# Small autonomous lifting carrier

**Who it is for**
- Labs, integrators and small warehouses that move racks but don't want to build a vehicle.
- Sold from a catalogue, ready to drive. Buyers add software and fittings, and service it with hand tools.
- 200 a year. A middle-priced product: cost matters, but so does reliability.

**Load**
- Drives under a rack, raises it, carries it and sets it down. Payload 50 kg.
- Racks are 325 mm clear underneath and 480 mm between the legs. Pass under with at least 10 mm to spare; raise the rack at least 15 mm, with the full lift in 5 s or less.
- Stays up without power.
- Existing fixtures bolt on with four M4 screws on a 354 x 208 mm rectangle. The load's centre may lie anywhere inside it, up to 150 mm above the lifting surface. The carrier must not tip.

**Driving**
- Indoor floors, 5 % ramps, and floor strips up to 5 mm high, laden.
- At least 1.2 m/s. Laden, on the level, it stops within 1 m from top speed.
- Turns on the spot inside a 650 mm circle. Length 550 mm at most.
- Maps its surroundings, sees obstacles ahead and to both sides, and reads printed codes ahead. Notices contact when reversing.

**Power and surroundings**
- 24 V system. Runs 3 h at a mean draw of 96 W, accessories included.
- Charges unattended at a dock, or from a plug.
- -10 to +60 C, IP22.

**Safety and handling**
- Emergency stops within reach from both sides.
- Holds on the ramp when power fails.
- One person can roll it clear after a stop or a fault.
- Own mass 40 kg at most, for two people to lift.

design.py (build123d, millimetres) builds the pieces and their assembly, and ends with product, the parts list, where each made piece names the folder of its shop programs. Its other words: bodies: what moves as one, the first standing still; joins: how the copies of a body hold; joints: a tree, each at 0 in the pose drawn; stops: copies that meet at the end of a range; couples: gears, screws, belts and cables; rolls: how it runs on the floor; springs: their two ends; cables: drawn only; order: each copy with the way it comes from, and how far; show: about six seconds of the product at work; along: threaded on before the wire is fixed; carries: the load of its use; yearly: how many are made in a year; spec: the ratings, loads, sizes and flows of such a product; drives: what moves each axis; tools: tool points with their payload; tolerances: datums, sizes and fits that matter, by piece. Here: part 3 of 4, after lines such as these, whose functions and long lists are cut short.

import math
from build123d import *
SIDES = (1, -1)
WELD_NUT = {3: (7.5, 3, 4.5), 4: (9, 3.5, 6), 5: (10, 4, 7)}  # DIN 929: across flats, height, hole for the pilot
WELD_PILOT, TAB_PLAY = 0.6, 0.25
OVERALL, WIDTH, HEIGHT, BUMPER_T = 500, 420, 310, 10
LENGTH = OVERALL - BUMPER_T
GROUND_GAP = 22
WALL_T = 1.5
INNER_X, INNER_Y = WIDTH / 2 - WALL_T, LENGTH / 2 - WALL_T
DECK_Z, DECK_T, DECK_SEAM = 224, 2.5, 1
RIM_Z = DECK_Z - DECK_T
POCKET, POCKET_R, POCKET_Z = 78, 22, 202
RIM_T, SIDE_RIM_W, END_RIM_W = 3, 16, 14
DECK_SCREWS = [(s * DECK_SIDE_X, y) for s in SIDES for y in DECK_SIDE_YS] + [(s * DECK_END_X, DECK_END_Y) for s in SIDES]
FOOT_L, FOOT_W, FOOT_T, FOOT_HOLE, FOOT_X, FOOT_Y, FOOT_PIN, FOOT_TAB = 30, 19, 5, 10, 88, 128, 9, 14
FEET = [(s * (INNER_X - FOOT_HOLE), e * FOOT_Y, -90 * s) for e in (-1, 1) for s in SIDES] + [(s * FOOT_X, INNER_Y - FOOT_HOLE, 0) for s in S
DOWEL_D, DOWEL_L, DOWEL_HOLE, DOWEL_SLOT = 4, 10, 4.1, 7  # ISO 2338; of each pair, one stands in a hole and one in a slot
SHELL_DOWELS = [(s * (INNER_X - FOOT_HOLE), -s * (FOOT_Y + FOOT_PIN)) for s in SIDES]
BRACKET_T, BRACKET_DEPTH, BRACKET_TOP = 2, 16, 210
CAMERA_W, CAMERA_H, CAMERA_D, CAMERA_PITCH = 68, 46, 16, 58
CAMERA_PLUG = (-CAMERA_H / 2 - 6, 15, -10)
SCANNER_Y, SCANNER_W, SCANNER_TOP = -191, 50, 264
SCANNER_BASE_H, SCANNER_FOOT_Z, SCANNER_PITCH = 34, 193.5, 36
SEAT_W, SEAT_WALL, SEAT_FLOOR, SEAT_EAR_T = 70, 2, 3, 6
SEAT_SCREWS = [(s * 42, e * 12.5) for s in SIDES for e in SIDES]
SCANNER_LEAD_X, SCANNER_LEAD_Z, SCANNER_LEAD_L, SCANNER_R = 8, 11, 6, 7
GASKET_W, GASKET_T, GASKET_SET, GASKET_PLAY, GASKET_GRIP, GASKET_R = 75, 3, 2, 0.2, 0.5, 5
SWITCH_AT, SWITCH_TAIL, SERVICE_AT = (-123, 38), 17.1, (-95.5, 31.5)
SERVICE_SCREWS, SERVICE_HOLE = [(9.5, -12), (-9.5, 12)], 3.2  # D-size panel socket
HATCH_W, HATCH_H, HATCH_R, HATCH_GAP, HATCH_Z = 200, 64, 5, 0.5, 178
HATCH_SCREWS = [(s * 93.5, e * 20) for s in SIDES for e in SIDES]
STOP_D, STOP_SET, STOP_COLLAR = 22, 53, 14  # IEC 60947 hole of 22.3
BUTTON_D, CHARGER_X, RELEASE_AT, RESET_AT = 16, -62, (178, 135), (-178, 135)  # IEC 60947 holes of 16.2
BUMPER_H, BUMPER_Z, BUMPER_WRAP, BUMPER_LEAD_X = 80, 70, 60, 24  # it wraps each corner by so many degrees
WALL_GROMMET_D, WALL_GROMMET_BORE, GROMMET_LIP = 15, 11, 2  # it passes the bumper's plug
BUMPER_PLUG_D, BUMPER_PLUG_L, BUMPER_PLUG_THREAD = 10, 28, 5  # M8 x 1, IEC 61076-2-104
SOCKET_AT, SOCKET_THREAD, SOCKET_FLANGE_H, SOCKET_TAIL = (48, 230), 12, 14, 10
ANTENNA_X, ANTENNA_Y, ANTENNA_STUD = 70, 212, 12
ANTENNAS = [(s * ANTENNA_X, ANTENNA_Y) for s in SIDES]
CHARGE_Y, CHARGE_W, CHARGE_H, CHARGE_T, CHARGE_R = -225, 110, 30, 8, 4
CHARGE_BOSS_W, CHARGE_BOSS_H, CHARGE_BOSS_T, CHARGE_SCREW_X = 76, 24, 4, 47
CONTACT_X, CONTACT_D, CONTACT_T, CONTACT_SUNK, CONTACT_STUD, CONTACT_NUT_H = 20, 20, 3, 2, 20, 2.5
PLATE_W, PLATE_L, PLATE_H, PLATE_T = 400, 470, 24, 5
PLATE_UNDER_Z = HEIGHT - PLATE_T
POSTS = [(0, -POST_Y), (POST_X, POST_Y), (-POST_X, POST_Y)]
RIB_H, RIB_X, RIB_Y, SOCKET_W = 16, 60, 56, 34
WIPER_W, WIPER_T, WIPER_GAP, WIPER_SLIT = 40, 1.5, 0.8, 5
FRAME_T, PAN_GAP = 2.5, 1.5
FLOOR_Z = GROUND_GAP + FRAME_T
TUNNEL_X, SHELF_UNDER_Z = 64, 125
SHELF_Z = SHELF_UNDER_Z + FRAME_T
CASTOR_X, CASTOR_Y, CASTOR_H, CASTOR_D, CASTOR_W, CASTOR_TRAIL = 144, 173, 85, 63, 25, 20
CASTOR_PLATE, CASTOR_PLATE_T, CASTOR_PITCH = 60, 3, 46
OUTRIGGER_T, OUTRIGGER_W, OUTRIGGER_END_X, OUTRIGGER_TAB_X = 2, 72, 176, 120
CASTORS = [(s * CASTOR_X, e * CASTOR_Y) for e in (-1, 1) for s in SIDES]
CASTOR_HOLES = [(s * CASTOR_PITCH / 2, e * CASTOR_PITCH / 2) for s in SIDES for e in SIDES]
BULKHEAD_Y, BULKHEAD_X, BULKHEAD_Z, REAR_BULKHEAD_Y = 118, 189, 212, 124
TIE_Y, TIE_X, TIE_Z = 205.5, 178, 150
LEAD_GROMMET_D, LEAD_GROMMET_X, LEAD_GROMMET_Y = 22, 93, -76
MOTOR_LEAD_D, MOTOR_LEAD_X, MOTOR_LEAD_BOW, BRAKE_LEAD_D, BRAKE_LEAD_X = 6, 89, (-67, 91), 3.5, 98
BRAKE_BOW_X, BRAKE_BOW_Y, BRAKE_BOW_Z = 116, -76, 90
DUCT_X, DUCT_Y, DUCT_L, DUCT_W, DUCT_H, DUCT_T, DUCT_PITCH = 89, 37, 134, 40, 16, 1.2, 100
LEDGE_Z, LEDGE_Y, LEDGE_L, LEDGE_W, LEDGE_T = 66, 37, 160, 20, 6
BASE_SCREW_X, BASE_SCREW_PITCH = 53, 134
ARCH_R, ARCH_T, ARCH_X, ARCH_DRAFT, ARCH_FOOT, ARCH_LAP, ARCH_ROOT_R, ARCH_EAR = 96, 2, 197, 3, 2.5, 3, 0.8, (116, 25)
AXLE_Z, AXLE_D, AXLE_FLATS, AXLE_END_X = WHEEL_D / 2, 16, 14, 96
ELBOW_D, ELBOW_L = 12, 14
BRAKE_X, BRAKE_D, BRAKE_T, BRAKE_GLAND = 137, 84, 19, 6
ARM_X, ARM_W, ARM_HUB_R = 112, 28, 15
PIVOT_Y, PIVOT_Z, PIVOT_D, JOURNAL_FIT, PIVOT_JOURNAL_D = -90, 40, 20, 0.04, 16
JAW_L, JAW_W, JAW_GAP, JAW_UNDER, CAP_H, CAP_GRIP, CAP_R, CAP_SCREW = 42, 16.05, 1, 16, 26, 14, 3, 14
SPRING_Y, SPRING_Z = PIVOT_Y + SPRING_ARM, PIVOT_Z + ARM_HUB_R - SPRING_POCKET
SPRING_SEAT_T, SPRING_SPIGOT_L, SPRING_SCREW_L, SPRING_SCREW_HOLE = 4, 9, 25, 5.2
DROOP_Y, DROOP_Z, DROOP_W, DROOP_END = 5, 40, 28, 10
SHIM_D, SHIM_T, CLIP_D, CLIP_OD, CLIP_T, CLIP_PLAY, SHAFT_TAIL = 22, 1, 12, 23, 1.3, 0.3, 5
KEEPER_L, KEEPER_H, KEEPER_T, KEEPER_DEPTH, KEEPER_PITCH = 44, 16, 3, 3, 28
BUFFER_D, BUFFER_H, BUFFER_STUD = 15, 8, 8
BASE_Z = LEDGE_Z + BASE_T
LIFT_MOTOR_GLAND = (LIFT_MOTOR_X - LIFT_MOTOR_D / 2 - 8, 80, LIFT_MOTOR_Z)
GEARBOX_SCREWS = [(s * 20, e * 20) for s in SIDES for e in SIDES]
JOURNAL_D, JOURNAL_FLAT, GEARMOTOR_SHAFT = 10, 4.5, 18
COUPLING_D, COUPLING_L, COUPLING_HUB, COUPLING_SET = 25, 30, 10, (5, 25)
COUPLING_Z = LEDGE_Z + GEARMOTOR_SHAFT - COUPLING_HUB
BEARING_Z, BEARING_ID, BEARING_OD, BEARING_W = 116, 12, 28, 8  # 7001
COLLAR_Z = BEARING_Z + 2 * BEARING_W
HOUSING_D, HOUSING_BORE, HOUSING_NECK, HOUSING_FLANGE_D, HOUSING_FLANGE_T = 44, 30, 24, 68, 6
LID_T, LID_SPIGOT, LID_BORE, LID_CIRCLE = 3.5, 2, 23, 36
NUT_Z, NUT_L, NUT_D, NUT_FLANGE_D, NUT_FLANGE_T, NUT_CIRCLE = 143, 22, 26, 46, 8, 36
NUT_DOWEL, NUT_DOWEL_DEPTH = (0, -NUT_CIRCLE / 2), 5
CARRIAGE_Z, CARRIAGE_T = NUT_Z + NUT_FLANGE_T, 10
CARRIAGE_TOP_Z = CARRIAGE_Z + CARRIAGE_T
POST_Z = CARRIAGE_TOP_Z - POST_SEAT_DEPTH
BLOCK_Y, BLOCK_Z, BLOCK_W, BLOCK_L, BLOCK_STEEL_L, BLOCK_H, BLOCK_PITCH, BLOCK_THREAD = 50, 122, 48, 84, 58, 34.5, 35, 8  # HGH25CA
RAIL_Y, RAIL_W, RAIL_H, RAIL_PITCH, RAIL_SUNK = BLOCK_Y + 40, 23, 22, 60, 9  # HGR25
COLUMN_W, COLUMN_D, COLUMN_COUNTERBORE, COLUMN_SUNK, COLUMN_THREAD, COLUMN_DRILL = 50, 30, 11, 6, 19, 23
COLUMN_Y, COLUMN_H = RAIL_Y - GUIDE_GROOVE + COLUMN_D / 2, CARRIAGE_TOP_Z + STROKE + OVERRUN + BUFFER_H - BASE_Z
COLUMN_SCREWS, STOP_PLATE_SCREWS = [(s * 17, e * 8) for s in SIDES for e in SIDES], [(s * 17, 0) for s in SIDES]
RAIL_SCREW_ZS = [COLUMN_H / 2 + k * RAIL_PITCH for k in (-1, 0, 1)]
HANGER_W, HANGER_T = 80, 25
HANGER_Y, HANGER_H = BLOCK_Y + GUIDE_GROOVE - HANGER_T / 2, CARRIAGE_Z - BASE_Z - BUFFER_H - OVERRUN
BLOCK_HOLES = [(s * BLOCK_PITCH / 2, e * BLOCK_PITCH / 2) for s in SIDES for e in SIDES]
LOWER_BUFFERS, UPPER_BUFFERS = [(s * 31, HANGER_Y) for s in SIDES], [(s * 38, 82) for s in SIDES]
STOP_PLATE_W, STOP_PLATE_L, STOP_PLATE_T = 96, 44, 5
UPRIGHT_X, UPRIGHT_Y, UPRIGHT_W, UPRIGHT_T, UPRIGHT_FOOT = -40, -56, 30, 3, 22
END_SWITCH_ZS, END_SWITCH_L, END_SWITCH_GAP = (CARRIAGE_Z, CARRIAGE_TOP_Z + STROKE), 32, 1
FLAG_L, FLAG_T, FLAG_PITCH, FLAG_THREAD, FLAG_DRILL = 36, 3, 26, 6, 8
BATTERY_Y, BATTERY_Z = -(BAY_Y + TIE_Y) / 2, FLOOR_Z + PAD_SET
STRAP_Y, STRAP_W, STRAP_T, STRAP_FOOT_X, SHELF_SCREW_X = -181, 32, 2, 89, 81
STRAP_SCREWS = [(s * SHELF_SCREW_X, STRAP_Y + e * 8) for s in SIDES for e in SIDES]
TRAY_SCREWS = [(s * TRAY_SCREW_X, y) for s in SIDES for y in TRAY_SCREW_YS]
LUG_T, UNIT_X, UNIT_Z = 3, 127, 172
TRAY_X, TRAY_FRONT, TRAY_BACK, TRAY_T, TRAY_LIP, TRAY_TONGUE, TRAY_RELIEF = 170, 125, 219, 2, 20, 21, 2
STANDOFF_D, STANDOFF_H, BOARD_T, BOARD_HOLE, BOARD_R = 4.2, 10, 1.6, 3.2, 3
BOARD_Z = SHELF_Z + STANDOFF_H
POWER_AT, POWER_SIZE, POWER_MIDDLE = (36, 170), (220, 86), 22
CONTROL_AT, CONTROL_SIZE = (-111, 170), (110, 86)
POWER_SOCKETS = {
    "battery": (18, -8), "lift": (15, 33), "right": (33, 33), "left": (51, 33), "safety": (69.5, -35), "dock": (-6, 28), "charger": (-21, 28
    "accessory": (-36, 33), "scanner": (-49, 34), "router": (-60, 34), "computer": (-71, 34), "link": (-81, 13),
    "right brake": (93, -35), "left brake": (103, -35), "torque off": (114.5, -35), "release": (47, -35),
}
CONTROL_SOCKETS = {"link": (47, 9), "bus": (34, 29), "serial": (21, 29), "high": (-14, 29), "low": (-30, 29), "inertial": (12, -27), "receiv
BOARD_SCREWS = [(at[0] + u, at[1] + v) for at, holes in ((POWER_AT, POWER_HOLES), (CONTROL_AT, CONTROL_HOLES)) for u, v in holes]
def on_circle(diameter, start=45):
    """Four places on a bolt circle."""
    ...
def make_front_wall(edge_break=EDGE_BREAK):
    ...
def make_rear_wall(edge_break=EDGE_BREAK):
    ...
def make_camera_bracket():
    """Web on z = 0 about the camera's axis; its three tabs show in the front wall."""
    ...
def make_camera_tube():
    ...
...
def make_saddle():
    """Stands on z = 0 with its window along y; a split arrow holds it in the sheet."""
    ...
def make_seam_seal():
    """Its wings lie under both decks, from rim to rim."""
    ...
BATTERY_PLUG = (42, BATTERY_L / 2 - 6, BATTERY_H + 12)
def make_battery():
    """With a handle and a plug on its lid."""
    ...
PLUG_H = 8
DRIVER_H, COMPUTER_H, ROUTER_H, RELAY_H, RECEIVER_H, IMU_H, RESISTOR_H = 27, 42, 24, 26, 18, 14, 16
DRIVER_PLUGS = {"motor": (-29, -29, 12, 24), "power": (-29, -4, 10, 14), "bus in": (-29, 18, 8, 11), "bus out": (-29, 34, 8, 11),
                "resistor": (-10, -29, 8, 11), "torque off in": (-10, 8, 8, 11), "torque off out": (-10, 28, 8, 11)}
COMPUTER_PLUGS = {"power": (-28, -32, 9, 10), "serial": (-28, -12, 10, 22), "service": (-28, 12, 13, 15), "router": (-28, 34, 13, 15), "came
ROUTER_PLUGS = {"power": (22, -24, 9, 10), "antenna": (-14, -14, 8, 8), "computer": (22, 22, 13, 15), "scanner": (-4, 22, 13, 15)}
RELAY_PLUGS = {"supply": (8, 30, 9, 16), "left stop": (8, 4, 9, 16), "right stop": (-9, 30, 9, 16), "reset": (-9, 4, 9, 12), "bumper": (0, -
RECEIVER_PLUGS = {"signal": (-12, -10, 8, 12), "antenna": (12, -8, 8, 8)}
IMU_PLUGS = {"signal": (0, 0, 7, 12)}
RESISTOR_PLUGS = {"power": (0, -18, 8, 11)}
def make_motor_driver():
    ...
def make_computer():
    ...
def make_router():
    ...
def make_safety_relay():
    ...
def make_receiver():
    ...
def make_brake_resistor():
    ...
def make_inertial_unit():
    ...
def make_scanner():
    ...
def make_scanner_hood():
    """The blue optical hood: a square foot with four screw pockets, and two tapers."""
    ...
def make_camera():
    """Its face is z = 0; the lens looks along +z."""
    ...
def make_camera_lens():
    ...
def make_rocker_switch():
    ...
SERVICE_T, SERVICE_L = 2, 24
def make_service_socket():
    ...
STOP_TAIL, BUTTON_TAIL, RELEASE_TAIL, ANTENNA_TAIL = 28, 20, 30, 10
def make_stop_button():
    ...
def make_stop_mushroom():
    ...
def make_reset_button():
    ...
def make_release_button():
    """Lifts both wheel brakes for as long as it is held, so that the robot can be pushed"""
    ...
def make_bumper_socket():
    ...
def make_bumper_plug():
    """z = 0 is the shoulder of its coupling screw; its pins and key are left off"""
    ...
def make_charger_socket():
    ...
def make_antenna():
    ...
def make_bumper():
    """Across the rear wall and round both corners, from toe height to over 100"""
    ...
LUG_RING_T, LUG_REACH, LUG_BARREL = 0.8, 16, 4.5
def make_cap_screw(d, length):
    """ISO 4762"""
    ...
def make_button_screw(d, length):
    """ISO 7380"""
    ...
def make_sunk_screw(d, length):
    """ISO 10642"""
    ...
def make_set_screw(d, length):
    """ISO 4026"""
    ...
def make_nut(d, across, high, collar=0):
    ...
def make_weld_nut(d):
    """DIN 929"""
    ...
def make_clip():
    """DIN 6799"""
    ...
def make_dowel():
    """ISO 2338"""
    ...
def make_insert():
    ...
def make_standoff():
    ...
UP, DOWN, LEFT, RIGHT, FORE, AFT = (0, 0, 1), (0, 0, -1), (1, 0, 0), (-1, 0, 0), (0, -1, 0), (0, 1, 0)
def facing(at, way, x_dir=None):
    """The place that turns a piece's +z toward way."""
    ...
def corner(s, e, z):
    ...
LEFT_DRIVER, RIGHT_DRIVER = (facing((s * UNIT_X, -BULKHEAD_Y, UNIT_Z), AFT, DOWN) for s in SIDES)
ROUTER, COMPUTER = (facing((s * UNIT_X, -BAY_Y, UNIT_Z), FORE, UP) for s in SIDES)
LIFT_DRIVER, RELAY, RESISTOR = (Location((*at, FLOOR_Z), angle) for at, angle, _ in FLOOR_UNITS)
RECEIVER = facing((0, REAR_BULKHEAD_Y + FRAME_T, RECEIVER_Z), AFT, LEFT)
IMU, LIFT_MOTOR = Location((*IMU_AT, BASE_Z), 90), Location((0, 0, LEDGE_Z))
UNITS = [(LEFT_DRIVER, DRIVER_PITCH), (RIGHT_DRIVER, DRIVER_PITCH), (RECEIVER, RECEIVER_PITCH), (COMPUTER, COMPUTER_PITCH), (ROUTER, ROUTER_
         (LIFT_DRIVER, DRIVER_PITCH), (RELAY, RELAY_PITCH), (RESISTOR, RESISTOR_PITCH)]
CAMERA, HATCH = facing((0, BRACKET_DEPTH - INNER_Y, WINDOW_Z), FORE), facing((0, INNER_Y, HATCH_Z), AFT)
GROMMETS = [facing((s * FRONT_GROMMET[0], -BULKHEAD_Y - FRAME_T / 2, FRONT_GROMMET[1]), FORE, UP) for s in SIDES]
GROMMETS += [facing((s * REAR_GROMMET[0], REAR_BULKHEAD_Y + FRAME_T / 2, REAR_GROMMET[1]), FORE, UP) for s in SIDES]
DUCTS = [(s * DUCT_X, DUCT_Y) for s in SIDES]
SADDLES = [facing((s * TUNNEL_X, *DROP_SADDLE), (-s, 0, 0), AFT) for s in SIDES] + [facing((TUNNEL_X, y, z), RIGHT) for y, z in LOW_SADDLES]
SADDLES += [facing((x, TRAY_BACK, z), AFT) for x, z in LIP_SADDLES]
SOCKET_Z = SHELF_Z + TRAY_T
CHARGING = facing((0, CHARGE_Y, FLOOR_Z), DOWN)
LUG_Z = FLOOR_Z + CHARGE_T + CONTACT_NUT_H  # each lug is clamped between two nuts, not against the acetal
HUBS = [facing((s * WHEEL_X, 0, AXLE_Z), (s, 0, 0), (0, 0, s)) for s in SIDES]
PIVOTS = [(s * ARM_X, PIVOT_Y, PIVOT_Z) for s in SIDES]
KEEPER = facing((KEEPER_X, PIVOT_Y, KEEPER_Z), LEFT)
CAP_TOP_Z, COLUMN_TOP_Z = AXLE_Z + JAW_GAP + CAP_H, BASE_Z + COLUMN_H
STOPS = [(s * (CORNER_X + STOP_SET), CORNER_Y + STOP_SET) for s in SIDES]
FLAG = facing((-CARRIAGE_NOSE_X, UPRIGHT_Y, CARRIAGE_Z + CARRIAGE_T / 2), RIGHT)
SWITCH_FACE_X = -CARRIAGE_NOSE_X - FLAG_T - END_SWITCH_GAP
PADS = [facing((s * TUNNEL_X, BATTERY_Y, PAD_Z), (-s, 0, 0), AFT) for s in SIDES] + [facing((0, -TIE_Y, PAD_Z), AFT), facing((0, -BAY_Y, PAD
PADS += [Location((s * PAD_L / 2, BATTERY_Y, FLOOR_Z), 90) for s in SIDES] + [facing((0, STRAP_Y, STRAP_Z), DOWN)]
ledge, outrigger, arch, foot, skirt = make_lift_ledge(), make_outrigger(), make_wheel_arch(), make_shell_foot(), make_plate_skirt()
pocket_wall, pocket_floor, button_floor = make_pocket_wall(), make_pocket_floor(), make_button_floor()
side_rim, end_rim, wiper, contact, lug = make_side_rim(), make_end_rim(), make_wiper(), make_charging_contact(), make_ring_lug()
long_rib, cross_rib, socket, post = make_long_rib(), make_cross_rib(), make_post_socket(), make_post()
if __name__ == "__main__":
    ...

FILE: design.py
    castor_plate, castor_fork, castor_wheel = make_castor_plate(), make_castor_fork(), make_castor_wheel()
    stator, brake, rotor, tyre = make_hub_stator(), make_wheel_brake(), make_hub_rotor(), make_tyre()
    arm, axle_cap, bush, clip = make_suspension_arm(), make_axle_cap(), make_pivot_bush(), make_clip()
    spring, spring_seat, droop_stop, duct, duct_lid, saddle = make_arm_spring(), make_spring_seat(), make_droop_stop(), make_duct(), make_duct_lid(), make_saddle()
    buffer, dowel, shim = make_buffer(), make_dowel(), ring(SHIM_D, PIVOT_JOURNAL_D + 0.1, SHIM_T)
    inner, outer, end_switch, stop_button, mushroom = make_bearing_inner(), make_bearing_outer(), make_end_switch(), make_stop_button(), make_stop_mushroom()
    driver, grommet, lead_grommet, pad = make_motor_driver(), make_grommet(), make_lead_grommet(), make_battery_pad()
    antenna, standoff, insert = make_antenna(), make_standoff(), make_insert()
    cap_5x16, cap_5x25, cap_6x16, cap_6x20, cap_6x25, cap_6x30 = (make_cap_screw(*size) for size in ((5, 16), (5, 25), (6, 16), (6, 20), (6, 25), (6, 30)))
    button_3x6, button_3x8, button_3x10, button_4x6, button_4x10 = (make_button_screw(*size) for size in ((3, 6), (3, 8), (3, 10), (4, 6), (4, 10)))
    button_5x8, button_5x10, button_5x25, button_6x16 = (make_button_screw(*size) for size in ((5, 8), (5, 10), (5, SPRING_SCREW_L), (6, 16)))
    sunk_3x6, sunk_5x16, set_screw = make_sunk_screw(3, 6), make_sunk_screw(5, 16), make_set_screw(4, 8)
    switch_nut, contact_nut, weld_nuts = make_nut(8, 13, 4), make_nut(5, 8, 4.7), {d: make_weld_nut(d) for d in WELD_NUT}
    stop_nut, button_nut, antenna_nut = make_nut(STOP_D, 27, 4), make_nut(BUTTON_D, 19, 3), make_nut(ANTENNA_STUD, 15, 3)

    assembly = Compound(children=[
        Location((0, 0, GROUND_GAP)) * make_base_pan(),  # Base pan-1
        facing((0, -BULKHEAD_Y, 0), FORE) * make_front_bulkhead(),  # Front bulkhead-1
        facing((0, REAR_BULKHEAD_Y + FRAME_T, 0), FORE) * make_rear_bulkhead(),  # Rear bulkhead-1
        facing((0, -TIE_Y, 0), FORE) * make_end_tie(),  # End tie-1
        *[Location((s * BASE_SCREW_X, LEDGE_Y, LEDGE_Z - LEDGE_T), 90 - 90 * s) * ledge for s in SIDES],  # Lift ledge
        *[Location((x, y, LEDGE_Z - LEDGE_T)) * dowel for x, y in BASE_DOWELS],  # Base dowel
        *[Location((x, y, CASTOR_H), 0 if x > 0 else 180) * outrigger for x, y in CASTORS],  # Outrigger
        *[Location((x + u, y + v, CASTOR_H + OUTRIGGER_T)) * weld_nuts[5] for x, y in CASTORS for u, v in CASTOR_HOLES],  # Castor nut
        *[facing((s * ARM_X, SPRING_Y, SHELF_UNDER_Z), DOWN) * weld_nuts[5] for s in SIDES],  # Spring nut
        *[Location((s * ARM_X, DROOP_Y, DROOP_Z - LEDGE_T), 90 - 90 * s) * droop_stop for s in SIDES],  # Droop stop
        *[facing((x, y, SHELF_UNDER_Z), DOWN) * weld_nuts[4] for x, y in STRAP_SCREWS + TRAY_SCREWS],  # Shelf nut
        *[at * grommet for at in GROMMETS],  # Grommet
        *[Location((s * LEAD_GROMMET_X, LEAD_GROMMET_Y, SHELF_Z - FRAME_T / 2), 90 - 90 * s) * lead_grommet for s in SIDES],  # Lead grommet
        *[Location((x, y, SHELF_Z)) * duct for x, y in DUCTS],  # Wiring duct
        *[Location((x, y, SHELF_Z + DUCT_H)) * duct_lid for x, y in DUCTS],  # Duct lid
        *[Location((x, y + e * DUCT_PITCH / 2, SHELF_Z + DUCT_T)) * button_3x6 for x, y in DUCTS for e in SIDES],  # Duct screw, nylon patch
        *[at * saddle for at in SADDLES],  # Wire saddle
        *[Location((0, 0, SHELF_Z), 90 - 90 * s) * arch for s in SIDES],  # Wheel arch
        *[Location((s * ARCH_EAR[0], e * ARCH_EAR[1], SHELF_Z + ARCH_FOOT)) * button_3x6 for s in SIDES for e in SIDES],  # Arch screw, nylon patch

        *[Location((x, y, CASTOR_H)) * castor_plate for x, y in CASTORS],  # Castor plate
        *[Location((x, y, CASTOR_H)) * castor_fork for x, y in CASTORS],  # Castor fork
        *[facing((x, y + CASTOR_TRAIL, CASTOR_D / 2), LEFT) * castor_wheel for x, y in CASTORS],  # Castor wheel
        *[facing((x + u, y + v, CASTOR_H - CASTOR_PLATE_T), DOWN) * button_5x10 for x, y in CASTORS for u, v in CASTOR_HOLES],  # Castor screw, thread lock

        facing((0, PIVOT_Y, PIVOT_Z), LEFT) * make_pivot_shaft(),  # Pivot shaft-1
        KEEPER * make_shaft_keeper(),  # Shaft keeper-1
        *[KEEPER * Location((0, e * KEEPER_PITCH / 2, KEEPER_T)) * button_4x6 for e in SIDES],  # Keeper screw, thread lock
        *[Location(at) * arm for at in PIVOTS],  # Suspension arm
        *[facing((x + s * ARM_W / 2, y, z), (s, 0, 0)) * bush for x, y, z in PIVOTS for s in SIDES],  # Pivot bush
        *[facing((s * SHIM_X, PIVOT_Y, PIVOT_Z), (s, 0, 0)) * shim for s in SIDES],  # Pivot shim
        *[facing((s * CLIP_X, PIVOT_Y, PIVOT_Z), (s, 0, 0)) * clip for s in SIDES],  # Pivot clip
        *[Location((s * ARM_X, SPRING_Y, SPRING_Z)) * spring for s in SIDES],  # Arm spring
        *[Location((s * ARM_X, SPRING_Y, SPRING_TOP_Z)) * spring_seat for s in SIDES],  # Spring seat
        *[Location((s * ARM_X, SPRING_Y, SHELF_Z)) * button_5x25 for s in SIDES],  # Spring screw, thread lock
        *[Location((s * ARM_X, 0, CAP_TOP_Z)) * buffer for s in SIDES],  # Arm buffer
        *[Location((s * ARM_X, DROOP_Y, DROOP_Z)) * buffer for s in SIDES],  # Droop buffer
        *[hub * stator for hub in HUBS],  # Hub motor stator
        *[facing((s * BRAKE_X, 0, AXLE_Z), (s, 0, 0), FORE) * brake for s in SIDES],  # Wheel brake
        *[hub * rotor for hub in HUBS],  # Hub motor rotor
        *[hub * tyre for hub in HUBS],  # Tyre
        *[Location((s * ARM_X, 0, AXLE_Z)) * axle_cap for s in SIDES],  # Axle cap
        *[Location((s * ARM_X, e * CAP_SCREW, AXLE_Z + JAW_GAP + CAP_GRIP)) * cap_6x30 for s in SIDES for e in SIDES],  # Axle screw, thread lock

        Location((0, 0, LEDGE_Z)) * make_lift_base(),  # Lift base-1
        *[Location((x, y, BASE_Z)) * cap_6x16 for x, y in BASE_SCREWS],  # Base screw, thread lock
        LIFT_MOTOR * make_gearmotor(),  # Lift gearmotor-1
        Location((0, 0, LEDGE_Z)) * make_gearmotor_shaft(),  # Gearmotor shaft-1
        Location((0, 0, COUPLING_Z)) * make_coupling(),  # Coupling-1
        *[facing((JOURNAL_FLAT + 8, 0, COUPLING_Z + z), LEFT) * set_screw for z in COUPLING_SET],  # Coupling set screw, thread lock
        Location((0, 0, BASE_Z)) * make_bearing_housing(),  # Bearing housing-1
        *[Location((x, y, BASE_Z + HOUSING_FLANGE_T)) * cap_5x25 for x, y in GEARBOX_SCREWS],  # Housing screw
        *[Location((0, 0, BEARING_Z + k * BEARING_W)) * inner for k in (0, 1)],  # Bearing inner ring
        *[Location((0, 0, BEARING_Z + k * BEARING_W)) * outer for k in (0, 1)],  # Bearing outer ring
        facing((0, 0, BEARING_Z), DOWN) * make_nut(BEARING_ID, 18, 6),  # Bearing locknut, thread lock-1
        Location((0, 0, COLLAR_Z)) * make_bearing_lid(),  # Bearing lid-1
        *[Location((x, y, COLLAR_Z + LID_SPIGOT + LID_T)) * button_3x10 for x, y in on_circle(LID_CIRCLE, 0)],  # Lid screw, thread lock
        Location((0, 0, COLLAR_Z)) * make_lift_screw(),  # Lift screw-1
        Location((0, 0, NUT_Z)) * make_lift_nut(),  # Lift nut-1
        Location((*NUT_DOWEL, CARRIAGE_Z - NUT_DOWEL_DEPTH)) * dowel,  # Nut dowel-1
        Location((0, 0, CARRIAGE_Z)) * make_carriage(),  # Carriage-1
        *[Location((x, y, CARRIAGE_TOP_Z)) * cap_5x16 for x, y in on_circle(NUT_CIRCLE)],  # Nut screw

        FLAG * make_switch_flag(),  # Switch flag-1
        *[FLAG * Location((0, e * FLAG_PITCH / 2, FLAG_T)) * button_3x8 for e in SIDES],  # Flag screw
        Location((0, COLUMN_Y, BASE_Z)) * make_guide_column(),  # Guide column-1
        *[facing((x, y, LEDGE_Z + COLUMN_SUNK), DOWN) * cap_6x20 for x, y in COLUMN_HOLES],  # Column screw
        Location((0, RAIL_Y, BASE_Z)) * make_guide_rail(),  # Guide rail-1
        *[facing((0, RAIL_Y - RAIL_H + RAIL_SUNK, BASE_Z + z), FORE) * cap_6x25 for z in RAIL_SCREW_ZS],  # Rail screw
        Location((0, RAIL_Y, BLOCK_Z)) * make_guide_block(),  # Guide block-1
        Location((0, HANGER_Y, CARRIAGE_Z)) * make_block_hanger(),  # Block hanger-1
        *[facing((x, HANGER_Y - HANGER_T / 2, BLOCK_Z + z), FORE) * cap_6x30 for x, z in BLOCK_HOLES],  # Block screw
        *[Location((x, y, CARRIAGE_TOP_Z)) * cap_6x25 for x, y in HANGER_HOLES],  # Hanger screw
        Location((0, 0, COLUMN_TOP_Z)) * make_stop_plate(),  # Stop plate-1
        *[Location((x, COLUMN_Y + y, COLUMN_TOP_Z + STOP_PLATE_T)) * button_6x16 for x, y in STOP_PLATE_SCREWS],  # Stop plate screw
        *[facing((x, y, z), way) * buffer for places, z, way in ((LOWER_BUFFERS, BASE_Z, UP), (UPPER_BUFFERS, COLUMN_TOP_Z, DOWN)) for x, y in places],  # Lift buffer
        Location((UPRIGHT_X, UPRIGHT_Y, BASE_Z)) * make_switch_upright(),  # Switch upright-1
        *[Location((x, y, BASE_Z + LUG_T)) * button_4x10 for x, y in UPRIGHT_HOLES + IMU_HOLES],  # Sensor screw, thread lock
        *[facing((SWITCH_FACE_X, UPRIGHT_Y, z), LEFT) * end_switch for z in END_SWITCH_ZS],  # End switch
        *[facing((x, UPRIGHT_Y, z), way) * switch_nut for x, way in ((UPRIGHT_X, LEFT), (UPRIGHT_X - UPRIGHT_T, RIGHT)) for z in END_SWITCH_ZS],  # End switch nut
        IMU * make_inertial_unit(),  # Inertial unit-1
        *[Location((x, y, POST_Z)) * post for x, y in POSTS],  # Post
        *[facing((x, y, CARRIAGE_Z), DOWN) * make_cap_screw(5, 20) for x, y in POSTS],  # Post screw

        Location((0, 0, PLATE_UNDER_Z)) * make_lift_plate(),  # Lift plate-1
        *[Location((0, 0, HEIGHT - PLATE_H), a) * skirt for a in (0, 180)],  # Plate skirt
        *[facing((s * RIB_X, 0, PLATE_UNDER_Z), LEFT, AFT) * long_rib for s in SIDES],  # Long rib
        *[facing((0, e * RIB_Y, PLATE_UNDER_Z), FORE) * cross_rib for e in SIDES],  # Cross rib
        *[Location((x, y, PLATE_UNDER_Z - PLATE_T)) * socket for x, y in POSTS],  # Post socket
        *[Location((x, y, HEIGHT)) * sunk_5x16 for x, y in POSTS],  # Plate screw

        Location((0, BATTERY_Y, BATTERY_Z)) * make_battery(),  # Battery-1
        *[at * pad for at in PADS],  # Battery pad
        Location((0, STRAP_Y, SHELF_Z)) * make_battery_strap(),  # Battery strap-1
        *[Location((x, y, SHELF_Z + STRAP_T)) * button_4x10 for x, y in STRAP_SCREWS],  # Strap screw, nylon patch
        Location((0, 0, SHELF_Z)) * make_board_tray(),  # Board tray-1
        *[Location((x, y, SHELF_Z + TRAY_T)) * button_4x10 for x, y in TRAY_SCREWS],  # Tray screw, thread lock
        *[Location((x, y, SHELF_Z)) * standoff for x, y in BOARD_SCREWS],  # Standoff
        Location((*POWER_AT, BOARD_Z)) * make_power_board(),  # Power board-1
        Location((*CONTROL_AT, BOARD_Z)) * make_control_board(),  # Control board-1
        *[Location((x, y, BOARD_Z + BOARD_T)) * button_3x6 for x, y in BOARD_SCREWS],  # Board screw
        *[at * driver for at in (LEFT_DRIVER, RIGHT_DRIVER, LIFT_DRIVER)],  # Motor driver
        COMPUTER * make_computer(),  # Computer-1
        ROUTER * make_router(),  # Router-1
        RELAY * make_safety_relay(),  # Safety relay-1
        RECEIVER * make_receiver(),  # Remote receiver-1
        RESISTOR * make_brake_resistor(),  # Brake resistor-1
        *[at * Location((0, e * pitch / 2, LUG_T)) * button_3x6 for at, pitch in UNITS for e in SIDES],  # Unit screw, nylon patch

        Location((0, 0, GROUND_GAP)) * make_front_wall(),  # Front wall-1
        Location((0, 0, GROUND_GAP), 180) * make_rear_wall(),  # Rear wall-1
        *[corner(s, -1, POCKET_Z - WALL_T) * pocket_floor for s in SIDES],  # Pocket floor
        *[corner(s, 1, POCKET_Z - WALL_T) * button_floor for s in SIDES],  # Button floor
        *[corner(s, e, POCKET_Z) * pocket_wall for e in (-1, 1) for s in SIDES],  # Pocket wall
        *[Location((s * INNER_X, 0, RIM_Z - RIM_T), 90 - 90 * s) * side_rim for s in SIDES],  # Side rim
        *[Location((0, e * INNER_Y, RIM_Z - RIM_T), 90 - 90 * e) * end_rim for e in (-1, 1)],  # End rim
        *[Location((x, y, SHELF_Z), a) * foot for x, y, a in FEET],  # Shell foot
        *[Location((x, y, SHELF_Z + FOOT_T - DOWEL_L)) * dowel for x, y in SHELL_DOWELS],  # Shell dowel
        *[facing((x, y, SHELF_UNDER_Z), DOWN) * button_5x8 for x, y, _ in FEET],  # Shell screw, thread lock
        CAMERA * make_camera_bracket(),  # Camera bracket-1
        CAMERA * Location((0, 0, BRACKET_T)) * make_camera_tube(),  # Camera tube-1
        *[CAMERA * Location((s * CAMERA_PITCH / 2, 0, BRACKET_T)) * weld_nuts[3] for s in SIDES],  # Camera nut
        CAMERA * make_camera(),  # Camera-1
        CAMERA * Location((0, 0, 13)) * make_camera_lens(),  # Camera lens-1
        *[CAMERA * facing((s * CAMERA_PITCH / 2, 0, -LUG_T), DOWN) * button_3x8 for s in SIDES],  # Camera screw
        *[Location((x, y, POCKET_Z)) * stop_button for x, y in STOPS],  # Stop button
        *[Location((x, y, POCKET_Z + STOP_COLLAR)) * mushroom for x, y in STOPS],  # Stop mushroom
        *[facing((x, y, POCKET_Z - WALL_T), DOWN) * stop_nut for x, y in STOPS],  # Stop button nut
        facing((0, INNER_Y, HATCH_Z), FORE) * make_hatch_frame(),  # Hatch frame-1
        HATCH * make_service_hatch(),  # Service hatch-1
        *[HATCH * Location((x, y, WALL_T)) * button_3x6 for x, y in HATCH_SCREWS],  # Hatch screw
        Location((*RESET_AT, DECK_Z)) * make_reset_button(),  # Reset button-1
        Location((*RELEASE_AT, DECK_Z)) * make_release_button(),  # Brake release button-1
        facing((CHARGER_X, LENGTH / 2, HATCH_Z), AFT) * make_charger_socket(),  # Charger socket-1
        *[at * button_nut for at in (facing((CHARGER_X, INNER_Y, HATCH_Z), FORE), facing((*RESET_AT, RIM_Z), DOWN), facing((*RELEASE_AT, RIM_Z), DOWN))],  # Panel nut
        CHARGING * make_charging_block(),  # Charging block-1
        *[CHARGING * Location((s * CHARGE_SCREW_X, 0, FRAME_T)) * button_4x10 for s in SIDES],  # Charging block screw
        *[CHARGING * Location((s * CONTACT_X, 0, CHARGE_BOSS_T - CONTACT_SUNK)) * contact for s in SIDES],  # Charging contact
        *[Location((s * CONTACT_X, CHARGE_Y, FLOOR_Z + CHARGE_T)) * make_nut(5, 8, CONTACT_NUT_H) for s in SIDES],  # Contact back nut
        *[Location((s * CONTACT_X, CHARGE_Y, LUG_Z), -90 * s) * lug for s in SIDES],  # Ring lug
        *[Location((s * CONTACT_X, CHARGE_Y, LUG_Z + LUG_RING_T)) * contact_nut for s in SIDES],  # Contact nut
        Location((0, 0, BUMPER_Z)) * make_bumper(),  # Bumper-1
        facing((BUMPER_LEAD_X, INNER_Y + WALL_T / 2, BUMPER_Z), AFT) * make_wall_grommet(),  # Wall grommet-1
        Location((*SOCKET_AT, SOCKET_Z)) * make_bumper_socket(),  # Bumper socket-1
        facing((*SOCKET_AT, SHELF_Z), DOWN) * make_nut(SOCKET_THREAD, 15, 3),  # Socket nut-1
        Location((*SOCKET_AT, SOCKET_Z + SOCKET_FLANGE_H)) * make_bumper_plug(),  # Bumper plug-1
        *[Location((x, y, DECK_Z)) * antenna for x, y in ANTENNAS],  # Antenna
        *[facing((x, y, RIM_Z), DOWN) * antenna_nut for x, y in ANTENNAS],  # Antenna nut

        Location((0, 0, RIM_Z)) * make_front_deck(),  # Front deck-1
        Location((0, 0, RIM_Z)) * make_rear_deck(),  # Rear deck-1
        *[Location((x, e * y, DECK_Z)) * sunk_3x6 for e in (-1, 1) for x, y in DECK_SCREWS],  # Deck screw
        *[Location((x, y, RIM_Z - WIPER_T)) * wiper for x, y in POSTS],  # Wiper
        Location((0, 0, RIM_Z)) * make_seam_seal(),  # Seam seal-1
        Location((0, SCANNER_Y, RIM_Z - GASKET_SET)) * make_scanner_gasket(),  # Scanner gasket-1
        Location((0, SCANNER_Y, RIM_Z)) * make_scanner_seat(),  # Scanner seat-1
        *[Location((x, SCANNER_Y + y, RIM_Z)) * insert for x, y in SEAT_SCREWS],  # Seat insert
        *[Location((x, SCANNER_Y + y, DECK_Z)) * sunk_3x6 for x, y in SEAT_SCREWS],  # Seat screw
        Location((0, SCANNER_Y, SCANNER_FOOT_Z)) * make_scanner(),  # Laser scanner-1
        Location((0, SCANNER_Y, SCANNER_FOOT_Z + SCANNER_BASE_H)) * make_scanner_hood(),  # Scanner window-1
        *[facing((s * SCANNER_PITCH / 2, SCANNER_Y + e * SCANNER_PITCH / 2, SCANNER_FOOT_Z - SEAT_FLOOR), DOWN) * button_3x8 for s in SIDES for e in SIDES],  # Scanner screw
        Location((*SWITCH_AT, DECK_Z), 90) * make_rocker_switch(),  # Main switch-1
        Location((*SERVICE_AT, DECK_Z)) * make_service_socket(),  # Service socket-1
        *[Location((SERVICE_AT[0] + x, SERVICE_AT[1] + y, DECK_Z + SERVICE_T)) * button_3x10 for x, y in SERVICE_SCREWS],  # Service screw
        *[facing((SERVICE_AT[0] + x, SERVICE_AT[1] + y, RIM_Z), DOWN) * make_nut(3, 5.5, 2.4, 1.6) for x, y in SERVICE_SCREWS],  # Service nut
    ])


def each(name, last, first=1):
    return [f"{name}-{k}" for k in range(first, last + 1)]


def made(name, material, finish, **more):
    return {name: {"folder": name.lower().replace(" ", "_"), "material": material, "finish": finish, **more}}


def bought(what, *names, **more):
    return {name: {"bought": what, **more} for name in names}


def thread(d, pitch, start, end, male=False):
    return {"male": male, "d": d, "pitch": pitch, "from": start, "to": end}


def panel_nut(d, pitch, high):
    return {"finish": "chrome", "material": "brass C360", "grams": round(d * d * high / 280, 1), "threads": [thread(d, pitch, [0, 0, 0], [0, 0, high])]}


def weld_nut(name, d):
    across, high, _ = WELD_NUT[d]
    return bought(f"hexagon weld nut DIN 929 M{d}, unplated", name, finish="steel", material="steel", grams=round(across**2 * high / 190, 1), threads=[thread(d, {3: 0.5, 4: 0.7, 5: 0.8}[d], [0, 0, -WELD_PILOT], [0, 0, high])])


def put(copies, way=None, travel=60, **more):
    step = {"put": [copies] if isinstance(copies, str) else copies, **more}
    return {**step, "from": way, "travel": travel} if way else step


def group(name, *steps):
    return {"group": name, "steps": list(steps)}


WHITE, FRAME_GREY, ANODISED = "#e9e9e9 paint", "#5d6166 paint", "aluminium"
STEEL, SHEET, FOLDED, MILLED = "mild steel S235", "steel DC01", "aluminium 5052-H32", "aluminium 6061-T6"
HUB_MOTOR = "brushless hub servo motor 24 V 200 W, 5 N m, 200 rpm, 1024-line encoder and Hall sensors, sealed bearings, 165 x 45 tyre, spring-applied brake 5 N m 24 V 7 W"
GEARMOTOR = "worm gearmotor 24 V 60 W, 20:1, 150 rpm, 2.2 N m, with encoder and suppression capacitors"
CASTOR = "swivel castor 63 x 25, polyurethane tread, ball bearings, plate 60 x 60, 70 kg"
BEARING = "angular contact ball bearing 7001, 12 x 28 x 8, sealed"
SCANNER = "2D laser scanner 270 degrees, 25 m, 12 V 3 W, Ethernet, 50 x 50 x 70"
CAMERA_UNIT = "USB code camera 5 V 1 W with M12 lens"
STOP_BUTTON = "emergency stop button 22 mm, latching, 2 NC, 24 V 3 A"
DUCT = "PVC wiring duct 40 x 16 with clip-on lid, cut to 134"
WHEELS = list(zip((1, 2), ("left", "right"), SIDES))
CASTOR_NAMES = ["front left castor", "front right castor", "rear left castor", "rear right castor"]


def castor(k):
    return [f"Castor plate-{k}", f"Castor fork-{k}", f"Castor wheel-{k}"]


def hub_motor(k):
    return [f"Hub motor stator-{k}", f"Wheel brake-{k}", f"Hub motor rotor-{k}", f"Tyre-{k}"]


def pair(name, k):
    return each(name, 2 * k, 2 * k - 1)


def arm_steps(k, side, s):
    return [
        group(f"{side} drive",
              put(f"Suspension arm-{k}"), put(f"Pivot bush-{2 * k - 1}", LEFT, 20), put(f"Pivot bush-{2 * k}", RIGHT, 20),
              put(hub_motor(k), UP, 100), put(f"Axle cap-{k}", UP, 30), put(pair("Axle screw, thread lock", k), UP, 50), put(f"Arm buffer-{k}", UP, 15),
              put(f"Arm spring-{k}", UP, 60), put(f"Spring seat-{k}", UP, 20)),
        put(f"@{side} drive", (s, 0, 0), 130), put(f"Pivot shim-{k}", path=[[10 * s, 0, 0], [0, 0, -30]]), put(f"Pivot clip-{k}", DOWN, 25),
        put(f"Spring screw, thread lock-{k}", UP, 30),
        put(f"Wheel arch-{k}", path=[[0, 0, 4], [0, 10, 0], [0, 0, 90]]), put(pair("Arch screw, nylon patch", k), UP, 15),
    ]


# Harness

BEND, XH_H, XT_H = 3.6, 6, 10  # leads bend round 3.6 diameters; heights of the boards' sockets


def plug(unit, height, plugs, name):
    """The end of a lead, and its way out."""
    at = unit * Location((*plugs[name][:2], height + PLUG_H))
    return at.position, at.z_axis.direction


def driver_plug(unit, name):
    return plug(unit, DRIVER_H, DRIVER_PLUGS, name)


def computer_plug(name):
    return plug(COMPUTER, COMPUTER_H, COMPUTER_PLUGS, name)


def router_plug(name):
    return plug(ROUTER, ROUTER_H, ROUTER_PLUGS, name)


def relay_plug(name):
    return plug(RELAY, RELAY_H, RELAY_PLUGS, name)


def receiver_plug(name):
    return plug(RECEIVER, RECEIVER_H, RECEIVER_PLUGS, name)


def power_socket(name, high=XH_H, aside=0):
    return (POWER_AT[0] + POWER_SOCKETS[name][0] + aside, POWER_AT[1] + POWER_SOCKETS[name][1], BOARD_Z + BOARD_T + high), UP


def control_socket(name):
    return (CONTROL_AT[0] + CONTROL_SOCKETS[name][0], CONTROL_AT[1] + CONTROL_SOCKETS[name][1], BOARD_Z + BOARD_T + XH_H), UP


def scanner_lead(s):
    return (s * SCANNER_LEAD_X, SCANNER_Y + SCANNER_W / 2 + SCANNER_LEAD_L, SCANNER_FOOT_Z + SCANNER_LEAD_Z), AFT


def switch_lead(z):
    return (SWITCH_FACE_X - END_SWITCH_L, UPRIGHT_Y, z), RIGHT


def deck_lead(at, tail):
    return (*at, DECK_Z - tail), DOWN


def stop_lead(k):
    return (*STOPS[k], POCKET_Z - STOP_TAIL), DOWN


def lug_lead(s):
    return (s * (CONTACT_X + LUG_REACH), CHARGE_Y, LUG_Z + LUG_BARREL / 2), (s, 0, 0)


def stop_on(body, at, way):
    return [body, [round(v, 4) for v in at], [round(v, 4) for v in way]]


def lead(d, finish, start, end, reach, *corners):
    """A lead that runs straight out of each end for its reach, and between them round the corners."""
    (first, out), (last, back) = [(Vector(at), Vector(way)) for at, way in (start, end)]
    line = [first, first + out * reach[0], *map(Vector, corners), last + back * reach[1], last]
    stops = [(first, out)]
    for before, at, after in zip(line, line[1:], line[2:]):
        come, go = (at - before).normalized(), (after - at).normalized()
        half = math.radians(come.get_angle(go)) / 2
        run, crown = BEND * d * math.tan(half), BEND * d * (1 / math.cos(half) - 1)
        middle = [(at + (go - come).normalized() * crown, (come + go).normalized())] if half > math.radians(25) else []
        stops += [(at - come * run, come), *middle, (at + go * run, go)]
    return {"d": d, "finish": finish, "through": [stop_on("frame", *stop) for stop in (*stops, (last, -back))]}


def arm_lead(d, start, hole_x, gland, *route):
    """The shelf's grommet grips it; below that it hangs in a slack bow to its gland, which rides on the arm and faces forward."""
    cable = lead(d, ORANGE, start, ((hole_x, LEAD_GROMMET_Y, SHELF_Z + GROMMET_LIP), UP), *route)
    cable["through"] += [stop_on("frame", (hole_x, LEAD_GROMMET_Y, SHELF_UNDER_Z - GROMMET_LIP), DOWN), stop_on("left arm" if hole_x > 0 else "right arm", gland, AFT)]
    return cable


def hub_lead(s, driver, *route):
    """Its bow is deep enough to stay slack when the arm hangs on its droop buffer."""
    cable = arm_lead(MOTOR_LEAD_D, driver_plug(driver, "motor"), s * MOTOR_LEAD_X, (s * MOTOR_LEAD_X, -ELBOW_L, AXLE_Z), *route)
    cable["through"].insert(-1, stop_on("frame", (s * MOTOR_LEAD_X, *MOTOR_LEAD_BOW), Vector(0, 1, -1).normalized()))
    return cable


def brake_lead(s, socket, *route):
    """Its bow passes ahead of the spring, and stays slack when the arm hangs on its droop buffer."""
    cable = arm_lead(BRAKE_LEAD_D, power_socket(socket), s * BRAKE_LEAD_X, (s * BRAKE_X, -BRAKE_D / 2 - BRAKE_GLAND, AXLE_Z), *route)
    cable["through"].insert(-1, stop_on("frame", (s * BRAKE_BOW_X, BRAKE_BOW_Y, BRAKE_BOW_Z), Vector(3 * s, 1, -2).normalized()))
    return cable


RED, BLACK, GREY, BLUE, ORANGE, YELLOW = "#a8231c rubber", "black rubber", "#85888c rubber", "#2456a6 rubber", "#d9741a rubber", "#e3b90e rubber"

# Rails
#   battery, 21 to 29.4 V, 30 A: XT60 behind the hatch, fuse F1 on the power board
#   motor rail, 30 A: relay K1, whose coil the safety relay's delayed contact and the controller switch in series; fuses of 15, 15 and 7.5 A;
#     relay K2, switched likewise, fills the drivers' capacitors through 10 ohms and a resettable fuse, and opens once K1 has closed
#   logic rail, 5 A: fuse F6 and the main switch; it feeds the converters and 2 A for accessories
#   24 V regulated, 2.5 A: converter U3, for the safety relay, both coils, both brakes and the drivers' torque-off inputs
#   12 V, 3 A: step-down converter U1, for computer, router and scanner
#   5 V, 1 A: converter U2, for control board, end switches, inertial unit and receiver; the camera lives on the computer's USB
#   charge 29.4 V, fuse F5 of 5 A: 4 A from the dock contacts or 2 A from the charger socket, each through a diode, so that the pack never feeds them
#     and the controller reads the dock's own voltage
# Drives
#   each hub motor, 8.3 A and 20 A peak, with encoder and Hall sensors: one lead from its axle to the driver on its side
#   each wheel brake, 0.3 A: its own lead from the power board; it is lifted only while both stop channels and the controller allow it,
#     and its springs apply it whenever power is lost: 10 N m together, against 3.4 on a 5 % ramp with the rated load; both transistors' gates get 7.5 V
#   brake release, 0.7 A, fuse F9: while the button on the rear deck is held, both brakes hang on the pack or the charger, whatever stop circuit, main switch
#     and controller do, and the drives have no torque; the controller parks the robot at 22 V, which leaves the pack enough for this
#   the left driver's chopper holds the motor rail under 31 V: its resistor takes the 62 J of a laden stop, or 30 W downhill, if the battery will not
#   lift gearmotor, 2.5 A, with encoder: one lead to the driver in the tunnel;
#     the lift has no brake: its screw, with 5.2 degrees of lead, holds at rest, helped by the worm's drag, but with too little margin under vibration
#   CAN, and beside it the two torque-off channels, run from the boards through the lift driver and the left driver to the right one
#   the controller holds the wheels to 139 rpm, or 1.2 m/s, and speeding up and braking to 1.4 m/s2, which is 5 N m a wheel when laden;
#     it reverses only at a creep of 0.1 m/s;
#     it slows for bends, so that the load feels 0.5 m/s2 sideways at most
# Sensors and stop
#   scanner to router, router to computer and service socket to computer by Ethernet; camera to computer by USB
#   computer to control board by RS-232; both end switches, inertial unit and receiver each on a socket of the control board
#   both stop buttons (two channels), bumper and reset button go to the safety relay: its two instant contacts take the torque off all three drivers
#     and drop both brakes, whatever the controller does; its delayed contact drops K1 after 0.5 s, and the logic keeps running
# Harness
#   the leads pass the lift in two lidded ducts on the shelves, or in saddles along the tunnel's walls; split grommets grip those to the arms
#   the bumper's lead rises inside the rear wall to its plug behind the hatch; both stop buttons unplug at the button, under the rear deck
#   the leads to the decks and the hatch are long enough to lift these off and unplug them; the ties that bundle the leads are left off
CABLES = [
    lead(7, RED, (Vector(0, BATTERY_Y, BATTERY_Z) + BATTERY_PLUG, AFT), power_socket("battery", XT_H), (18, 15),  # battery
         (80, -35, 137), (80, 111, 133), (82, 130, 191)),
    hub_lead(1, LEFT_DRIVER, (29, 11)),  # left hub motor
    hub_lead(-1, RIGHT_DRIVER, (33, 6)),  # right hub motor
    brake_lead(1, "left brake", (18, 16), (120, 128, 157), (96, 110, 133), (96, -30, 138)),  # left brake
    brake_lead(-1, "right brake", (12, 16), (96, 141, 162), (-90, 116, 132), (-97, -16, 135)),  # right brake
    lead(5, ORANGE, driver_plug(LIFT_DRIVER, "motor"), ((LIFT_MOTOR * Location(LIFT_MOTOR_GLAND)).position, RIGHT), (25, 19), (-37, 151, 62)),  # lift gearmotor
    lead(5, RED, power_socket("left", XT_H), driver_plug(LEFT_DRIVER, "power"), (35, 12), (100, 101, 137), (103, -35, 137)),  # left driver's supply
    lead(5, RED, power_socket("right", XT_H), driver_plug(RIGHT_DRIVER, "power"), (20, 12),  # right driver's supply
         (-67, 139, 162), (-103, 101, 134), (-102, -33, 135)),
    lead(4, RED, power_socket("lift", XT_H), driver_plug(LIFT_DRIVER, "power"), (18, 6), (23, 216, 162), (5, 228, 139)),  # lift driver's supply
    lead(4, RED, driver_plug(LEFT_DRIVER, "resistor"), plug(RESISTOR, RESISTOR_H, RESISTOR_PLUGS, "power"), (32, 20),  # brake resistor
         (63, -75, 139), (52, -100, 91), (33, -91, 54)),
    lead(4.5, BLUE, deck_lead(SERVICE_AT, SERVICE_L), computer_plug("service"), (16, 24), (-92, 6, 182), (-54, -116, 195), (-70, -165, 191)),  # service socket
    lead(4.5, BLUE, router_plug("computer"), computer_plug("router"), (34, 16), (-41, -210, 176)),  # router to computer
    lead(4.5, BLUE, scanner_lead(1), router_plug("scanner"), (25, 25), (48, -151, 201)),  # scanner's data
    lead(4, GREY, control_socket("serial"), computer_plug("serial"), (21, 22), (-86, 93, 133), (-81, -50, 132), (-37, -152, 218)),  # RS-232
    lead(4, BLACK, deck_lead(SWITCH_AT, SWITCH_TAIL), power_socket("switch", XT_H), (10, 18),  # main switch
         (-103, -41, 155), (-85, -44, 138), (-82, 110, 139), (-51, 132, 158)),
    lead(3.5, BLACK, power_socket("computer"), computer_plug("power"), (13, 18),  # computer's supply
         (-60, 165, 163), (-75, 103, 132), (-73, -41, 133), (-46, -120, 190), (-82, -181, 166)),
    lead(3.5, BLACK, power_socket("router"), router_plug("power"), (20, 21), (75, 106, 139), (73, -49, 136), (47, -139, 205)),  # router's supply
    lead(3.5, BLACK, power_socket("scanner"), scanner_lead(-1), (13, 7), (-26, 171, 160), (-77, 105, 139), (-76, -26, 136), (-51, -113, 192)),  # scanner's supply
    lead(3.5, BLACK, ((CAMERA * Location(CAMERA_PLUG)).position, RIGHT), computer_plug("camera"), (35, 10)),  # camera
    lead(3.5, GREY, control_socket("bus"), driver_plug(LIFT_DRIVER, "bus in"), (19, 13), (-33, 226, 148), (-25, 221, 125)),  # CAN to the lift driver
    lead(3.5, GREY, driver_plug(LIFT_DRIVER, "bus out"), driver_plug(LEFT_DRIVER, "bus in"), (20, 17),  # CAN to the left driver
         (48, 145, 64), (55, 17, 29), (50, -96, 69), (52, -88, 129)),
    lead(3.5, GREY, driver_plug(LEFT_DRIVER, "bus out"), driver_plug(RIGHT_DRIVER, "bus in"), (16, 17),  # CAN to the right driver
         (52, -76, 169), (53, -107, 94), (-50, -100, 95), (-61, -90, 130)),
    lead(3, YELLOW, power_socket("torque off"), driver_plug(LIFT_DRIVER, "torque off in"), (11, 10),  # torque off to the lift driver
         (47, 210, 174), (-2, 234, 143)),
    lead(3, YELLOW, driver_plug(LIFT_DRIVER, "torque off out"), driver_plug(LEFT_DRIVER, "torque off in"), (15, 17),  # torque off to the left driver
         (26, 152, 65), (56, 78, 40), (59, -88, 55), (58, -99, 125)),
    lead(3, YELLOW, driver_plug(LEFT_DRIVER, "torque off out"), driver_plug(RIGHT_DRIVER, "torque off in"), (16, 14),  # torque off to the right driver
         (66, -85, 139), (49, -100, 96), (-50, -96, 96), (-62, -85, 131)),
    lead(3, BLACK, switch_lead(END_SWITCH_ZS[0]), control_socket("low"), (8, 26), (-86, -34, 134), (-91, 112, 137)),  # lower end switch
    lead(3, BLACK, switch_lead(END_SWITCH_ZS[1]), control_socket("high"), (14, 15), (-92, -34, 138), (-105, 109, 139)),  # upper end switch
    lead(3, GREY, plug(IMU, IMU_H, IMU_PLUGS, "signal"), control_socket("inertial"), (17, 13), (75, -33, 133), (74, 109, 133), (19, 124, 149)),  # inertial unit
    lead(4, GREY, power_socket("link"), control_socket("link"), (6, 44), (-25, 186, 177)),  # link between the boards
    lead(4, BLACK, power_socket("safety"), relay_plug("supply"), (33, 6), (-5, 233, 149)),  # safety relay
    lead(3.5, YELLOW, stop_lead(0), relay_plug("left stop"), (13, 6), (23, 225, 154), (4, 234, 144)),  # left stop button
    lead(3.5, YELLOW, stop_lead(1), relay_plug("right stop"), (13, 7), (-46, 230, 151), (-26, 232, 123)),  # right stop button
    lead(3, BLACK, deck_lead(RESET_AT, BUTTON_TAIL), relay_plug("reset"), (11, 7), (-52, 216, 171), (-28, 236, 131)),  # reset button
    lead(3.5, BLACK, deck_lead(RELEASE_AT, RELEASE_TAIL), power_socket("release"), (13, 28)),  # brake release button

    lead(3, BLACK, ((BUMPER_LEAD_X, LENGTH / 2 + GROMMET_LIP, BUMPER_Z), FORE), ((*SOCKET_AT, SOCKET_Z + SOCKET_FLANGE_H + BUMPER_PLUG_L), UP), (11, 16),  # bumper
         (25, 227, 180)),
    lead(3, BLACK, ((*SOCKET_AT, SOCKET_Z - SOCKET_TAIL), DOWN), relay_plug("bumper"), (7, 7)),  # bumper's socket
    lead(4, RED, ((CHARGER_X, LENGTH / 2 - BUTTON_TAIL, HATCH_Z), FORE), power_socket("charger", XT_H), (15, 13)),  # charger socket
    lead(2.5, RED, lug_lead(1), power_socket("dock", XT_H, 2), (10, 10),  # dock plus
         (50, -209, 179), (46, -131, 202), (85, -29, 139), (86, 111, 137), (43, 168, 160)),
    lead(2.5, BLACK, lug_lead(-1), power_socket("dock", XT_H, -2), (9, 7),  # dock minus
         (-66, -208, 183), (-56, -117, 190), (-81, -27, 137), (-80, 97, 134), (5, 187, 167)),
    lead(3, BLACK, deck_lead(ANTENNAS[0], ANTENNA_TAIL), router_plug("antenna"), (7, 19), (95, 116, 139), (88, -29, 136), (51, -132, 202)),  # router's antenna
    lead(3, BLACK, deck_lead(ANTENNAS[1], ANTENNA_TAIL), receiver_plug("antenna"), (6, 12), (-36, 229, 130)),  # receiver's antenna
    lead(3, GREY, receiver_plug("signal"), control_socket("receiver"), (63, 15), (-37, 235, 157)),  # receiver
]

product = {
    "name": "DT-01-S1 autonomous lifting robot chassis",
    "yearly": 200,
    "pieces": {
        **made("Base pan", STEEL, FRAME_GREY), **made("End tie", STEEL, FRAME_GREY), **made("Lift ledge", STEEL, FRAME_GREY),
        **made("Front bulkhead", STEEL, FRAME_GREY), **made("Rear bulkhead", STEEL, FRAME_GREY),
        **made("Outrigger", STEEL, FRAME_GREY), **made("Droop stop", STEEL, FRAME_GREY), **made("Wheel arch", "ABS", "#0c0c0c plastic"),
        **made("Front wall", SHEET, WHITE), **made("Rear wall", SHEET, WHITE), **made("Pocket wall", SHEET, WHITE),
        **made("Pocket floor", SHEET, WHITE), **made("Button floor", SHEET, WHITE), **made("Hatch frame", STEEL, WHITE), **made("Service hatch", SHEET, WHITE),
        **made("Side rim", STEEL, WHITE), **made("End rim", STEEL, WHITE), **made("Shell foot", STEEL, WHITE),
        **made("Camera bracket", SHEET, WHITE), **made("Camera tube", STEEL, WHITE),
        **made("Front deck", FOLDED, WHITE), **made("Rear deck", FOLDED, WHITE),
        **made("Scanner seat", "PA12", "#0c0c0c plastic"), **made("Scanner gasket", "foam", "#0c0c0c foam"), **made("Wiper", "rubber EPDM", "black rubber"),
        **made("Charging block", "acetal (POM)", "black plastic"), **made("Charging contact", "brass C360", "nickel"),
        **made("Lift plate", FOLDED, WHITE), **made("Plate skirt", FOLDED, WHITE), **made("Post socket", FOLDED, WHITE),
        **made("Long rib", FOLDED, WHITE), **made("Cross rib", FOLDED, WHITE), **made("Post", "aluminium 6063-T6", "#1c1d22 paint"),
        **made("Suspension arm", MILLED, ANODISED), **made("Axle cap", MILLED, ANODISED),
        **made("Arm spring", "spring steel", "zinc steel"), **made("Spring seat", "free-cutting steel 11SMnPb30", "zinc steel"),
        **made("Pivot shaft", "alloy steel 42CrMo4", "blackened steel"), **made("Shaft keeper", STEEL, "zinc steel"),
        **made("Lift base", MILLED, ANODISED), **made("Carriage", MILLED, ANODISED), **made("Guide column", MILLED, ANODISED),
        **made("Block hanger", MILLED, ANODISED), **made("Stop plate", STEEL, "zinc steel"),
        **made("Bearing housing", MILLED, ANODISED), **made("Bearing lid", MILLED, ANODISED),
        **made("Lift screw", "steel C45", "blackened steel"), **made("Lift nut", "phosphor bronze", "bronze"), **made("Switch flag", STEEL, "zinc steel"),
        **made("Switch upright", FOLDED, ANODISED), **made("Battery strap", FOLDED, ANODISED), **made("Board tray", FOLDED, ANODISED),
        **made("Battery pad", "foam", "black foam"), **made("Power board", "FR4", "green"), **made("Control board", "FR4", "green"),

        **bought(HUB_MOTOR, "Hub motor stator", finish="steel", material="steel", grams=1400),
        **bought(HUB_MOTOR, "Wheel brake", finish="#2a2b2e paint", material="steel", grams=480),
        **bought(HUB_MOTOR, "Hub motor rotor", finish="#2a2b2e paint", material="aluminium", grams=1000),
        **bought(HUB_MOTOR, "Tyre", finish="black rubber", material="TPU", grams=400),
        **bought(CASTOR, "Castor plate", finish="zinc steel", material="steel", grams=120),
        **bought(CASTOR, "Castor fork", finish="zinc steel", material="steel", grams=90),
        **bought(CASTOR, "Castor wheel", finish="#3a3a3c plastic", material="TPU", grams=75),
        **bought("flanged bronze bush 16 x 20 x 12, oil filled", "Pivot bush", finish="bronze", material="sintered bronze", grams=13),
        **bought("shim DIN 988 16 x 22 x 1", "Pivot shim", finish="steel", material="steel", grams=1.4),
        **bought("rubber buffer 15 x 8 on a steel stud M4 x 8", "Arm buffer", "Droop buffer", "Lift buffer", finish="black rubber", material="rubber NR", grams=4,
                 threads=[thread(4, 0.7, [0, 0, 0], [0, 0, -BUFFER_STUD], True)]),
        **bought(GEARMOTOR, "Lift gearmotor", finish="zinc steel", material="steel", grams=850, threads=[thread(5, 0.8, [x, y, 0], [x, y, -14]) for x, y in GEARBOX_SCREWS]),
        **bought(GEARMOTOR, "Gearmotor shaft", finish="steel", material="steel", grams=70),
        **bought("jaw coupling 25 x 30, bores 10, 6 N m", "Coupling", finish="aluminium", material="aluminium", grams=32,
                 threads=[thread(4, 0.7, [COUPLING_D / 2, 0, z], [JOURNAL_D / 2, 0, z]) for z in COUPLING_SET]),
        **bought(BEARING, "Bearing inner ring", finish="steel", material="bearing steel 100Cr6", grams=7),
        **bought(BEARING, "Bearing outer ring", finish="steel", material="bearing steel 100Cr6", grams=14),
        **bought("profile rail HGR25, 135 long", "Guide rail", finish="steel", material="bearing steel 100Cr6", grams=430),
        **bought("linear ball guide block HGH25CA, sealed", "Guide block", finish="steel", material="bearing steel 100Cr6", grams=510,
                 threads=[thread(6, 1, [x, BLOCK_Y - RAIL_Y, z], [x, BLOCK_Y - RAIL_Y + BLOCK_THREAD, z]) for x, z in BLOCK_HOLES]),
        **bought("inductive proximity switch M8, 2 mm, 5 to 30 V", "End switch", finish="chrome", material="brass C360", grams=12,
                 threads=[thread(8, 1, [0, 0, 0], [0, 0, -END_SWITCH_L], True)]),
        **bought("oval rubber grommet 24 x 30 for 2.5 mm sheet", "Grommet", finish="black rubber", material="rubber EPDM", grams=2),
        **bought("split strain-relief grommet 22 for leads of 6 and 3.5, for 2.5 mm sheet", "Lead grommet", finish="black rubber", material="rubber EPDM", grams=3),
        **bought("rubber grommet 11 x 15 for 1.5 mm sheet", "Wall grommet", finish="black rubber", material="rubber EPDM", grams=1),
        **bought(DUCT, "Wiring duct", finish="#9a9da0 plastic", material="PVC", grams=16), **bought(DUCT, "Duct lid", finish="#9a9da0 plastic", material="PVC", grams=10),
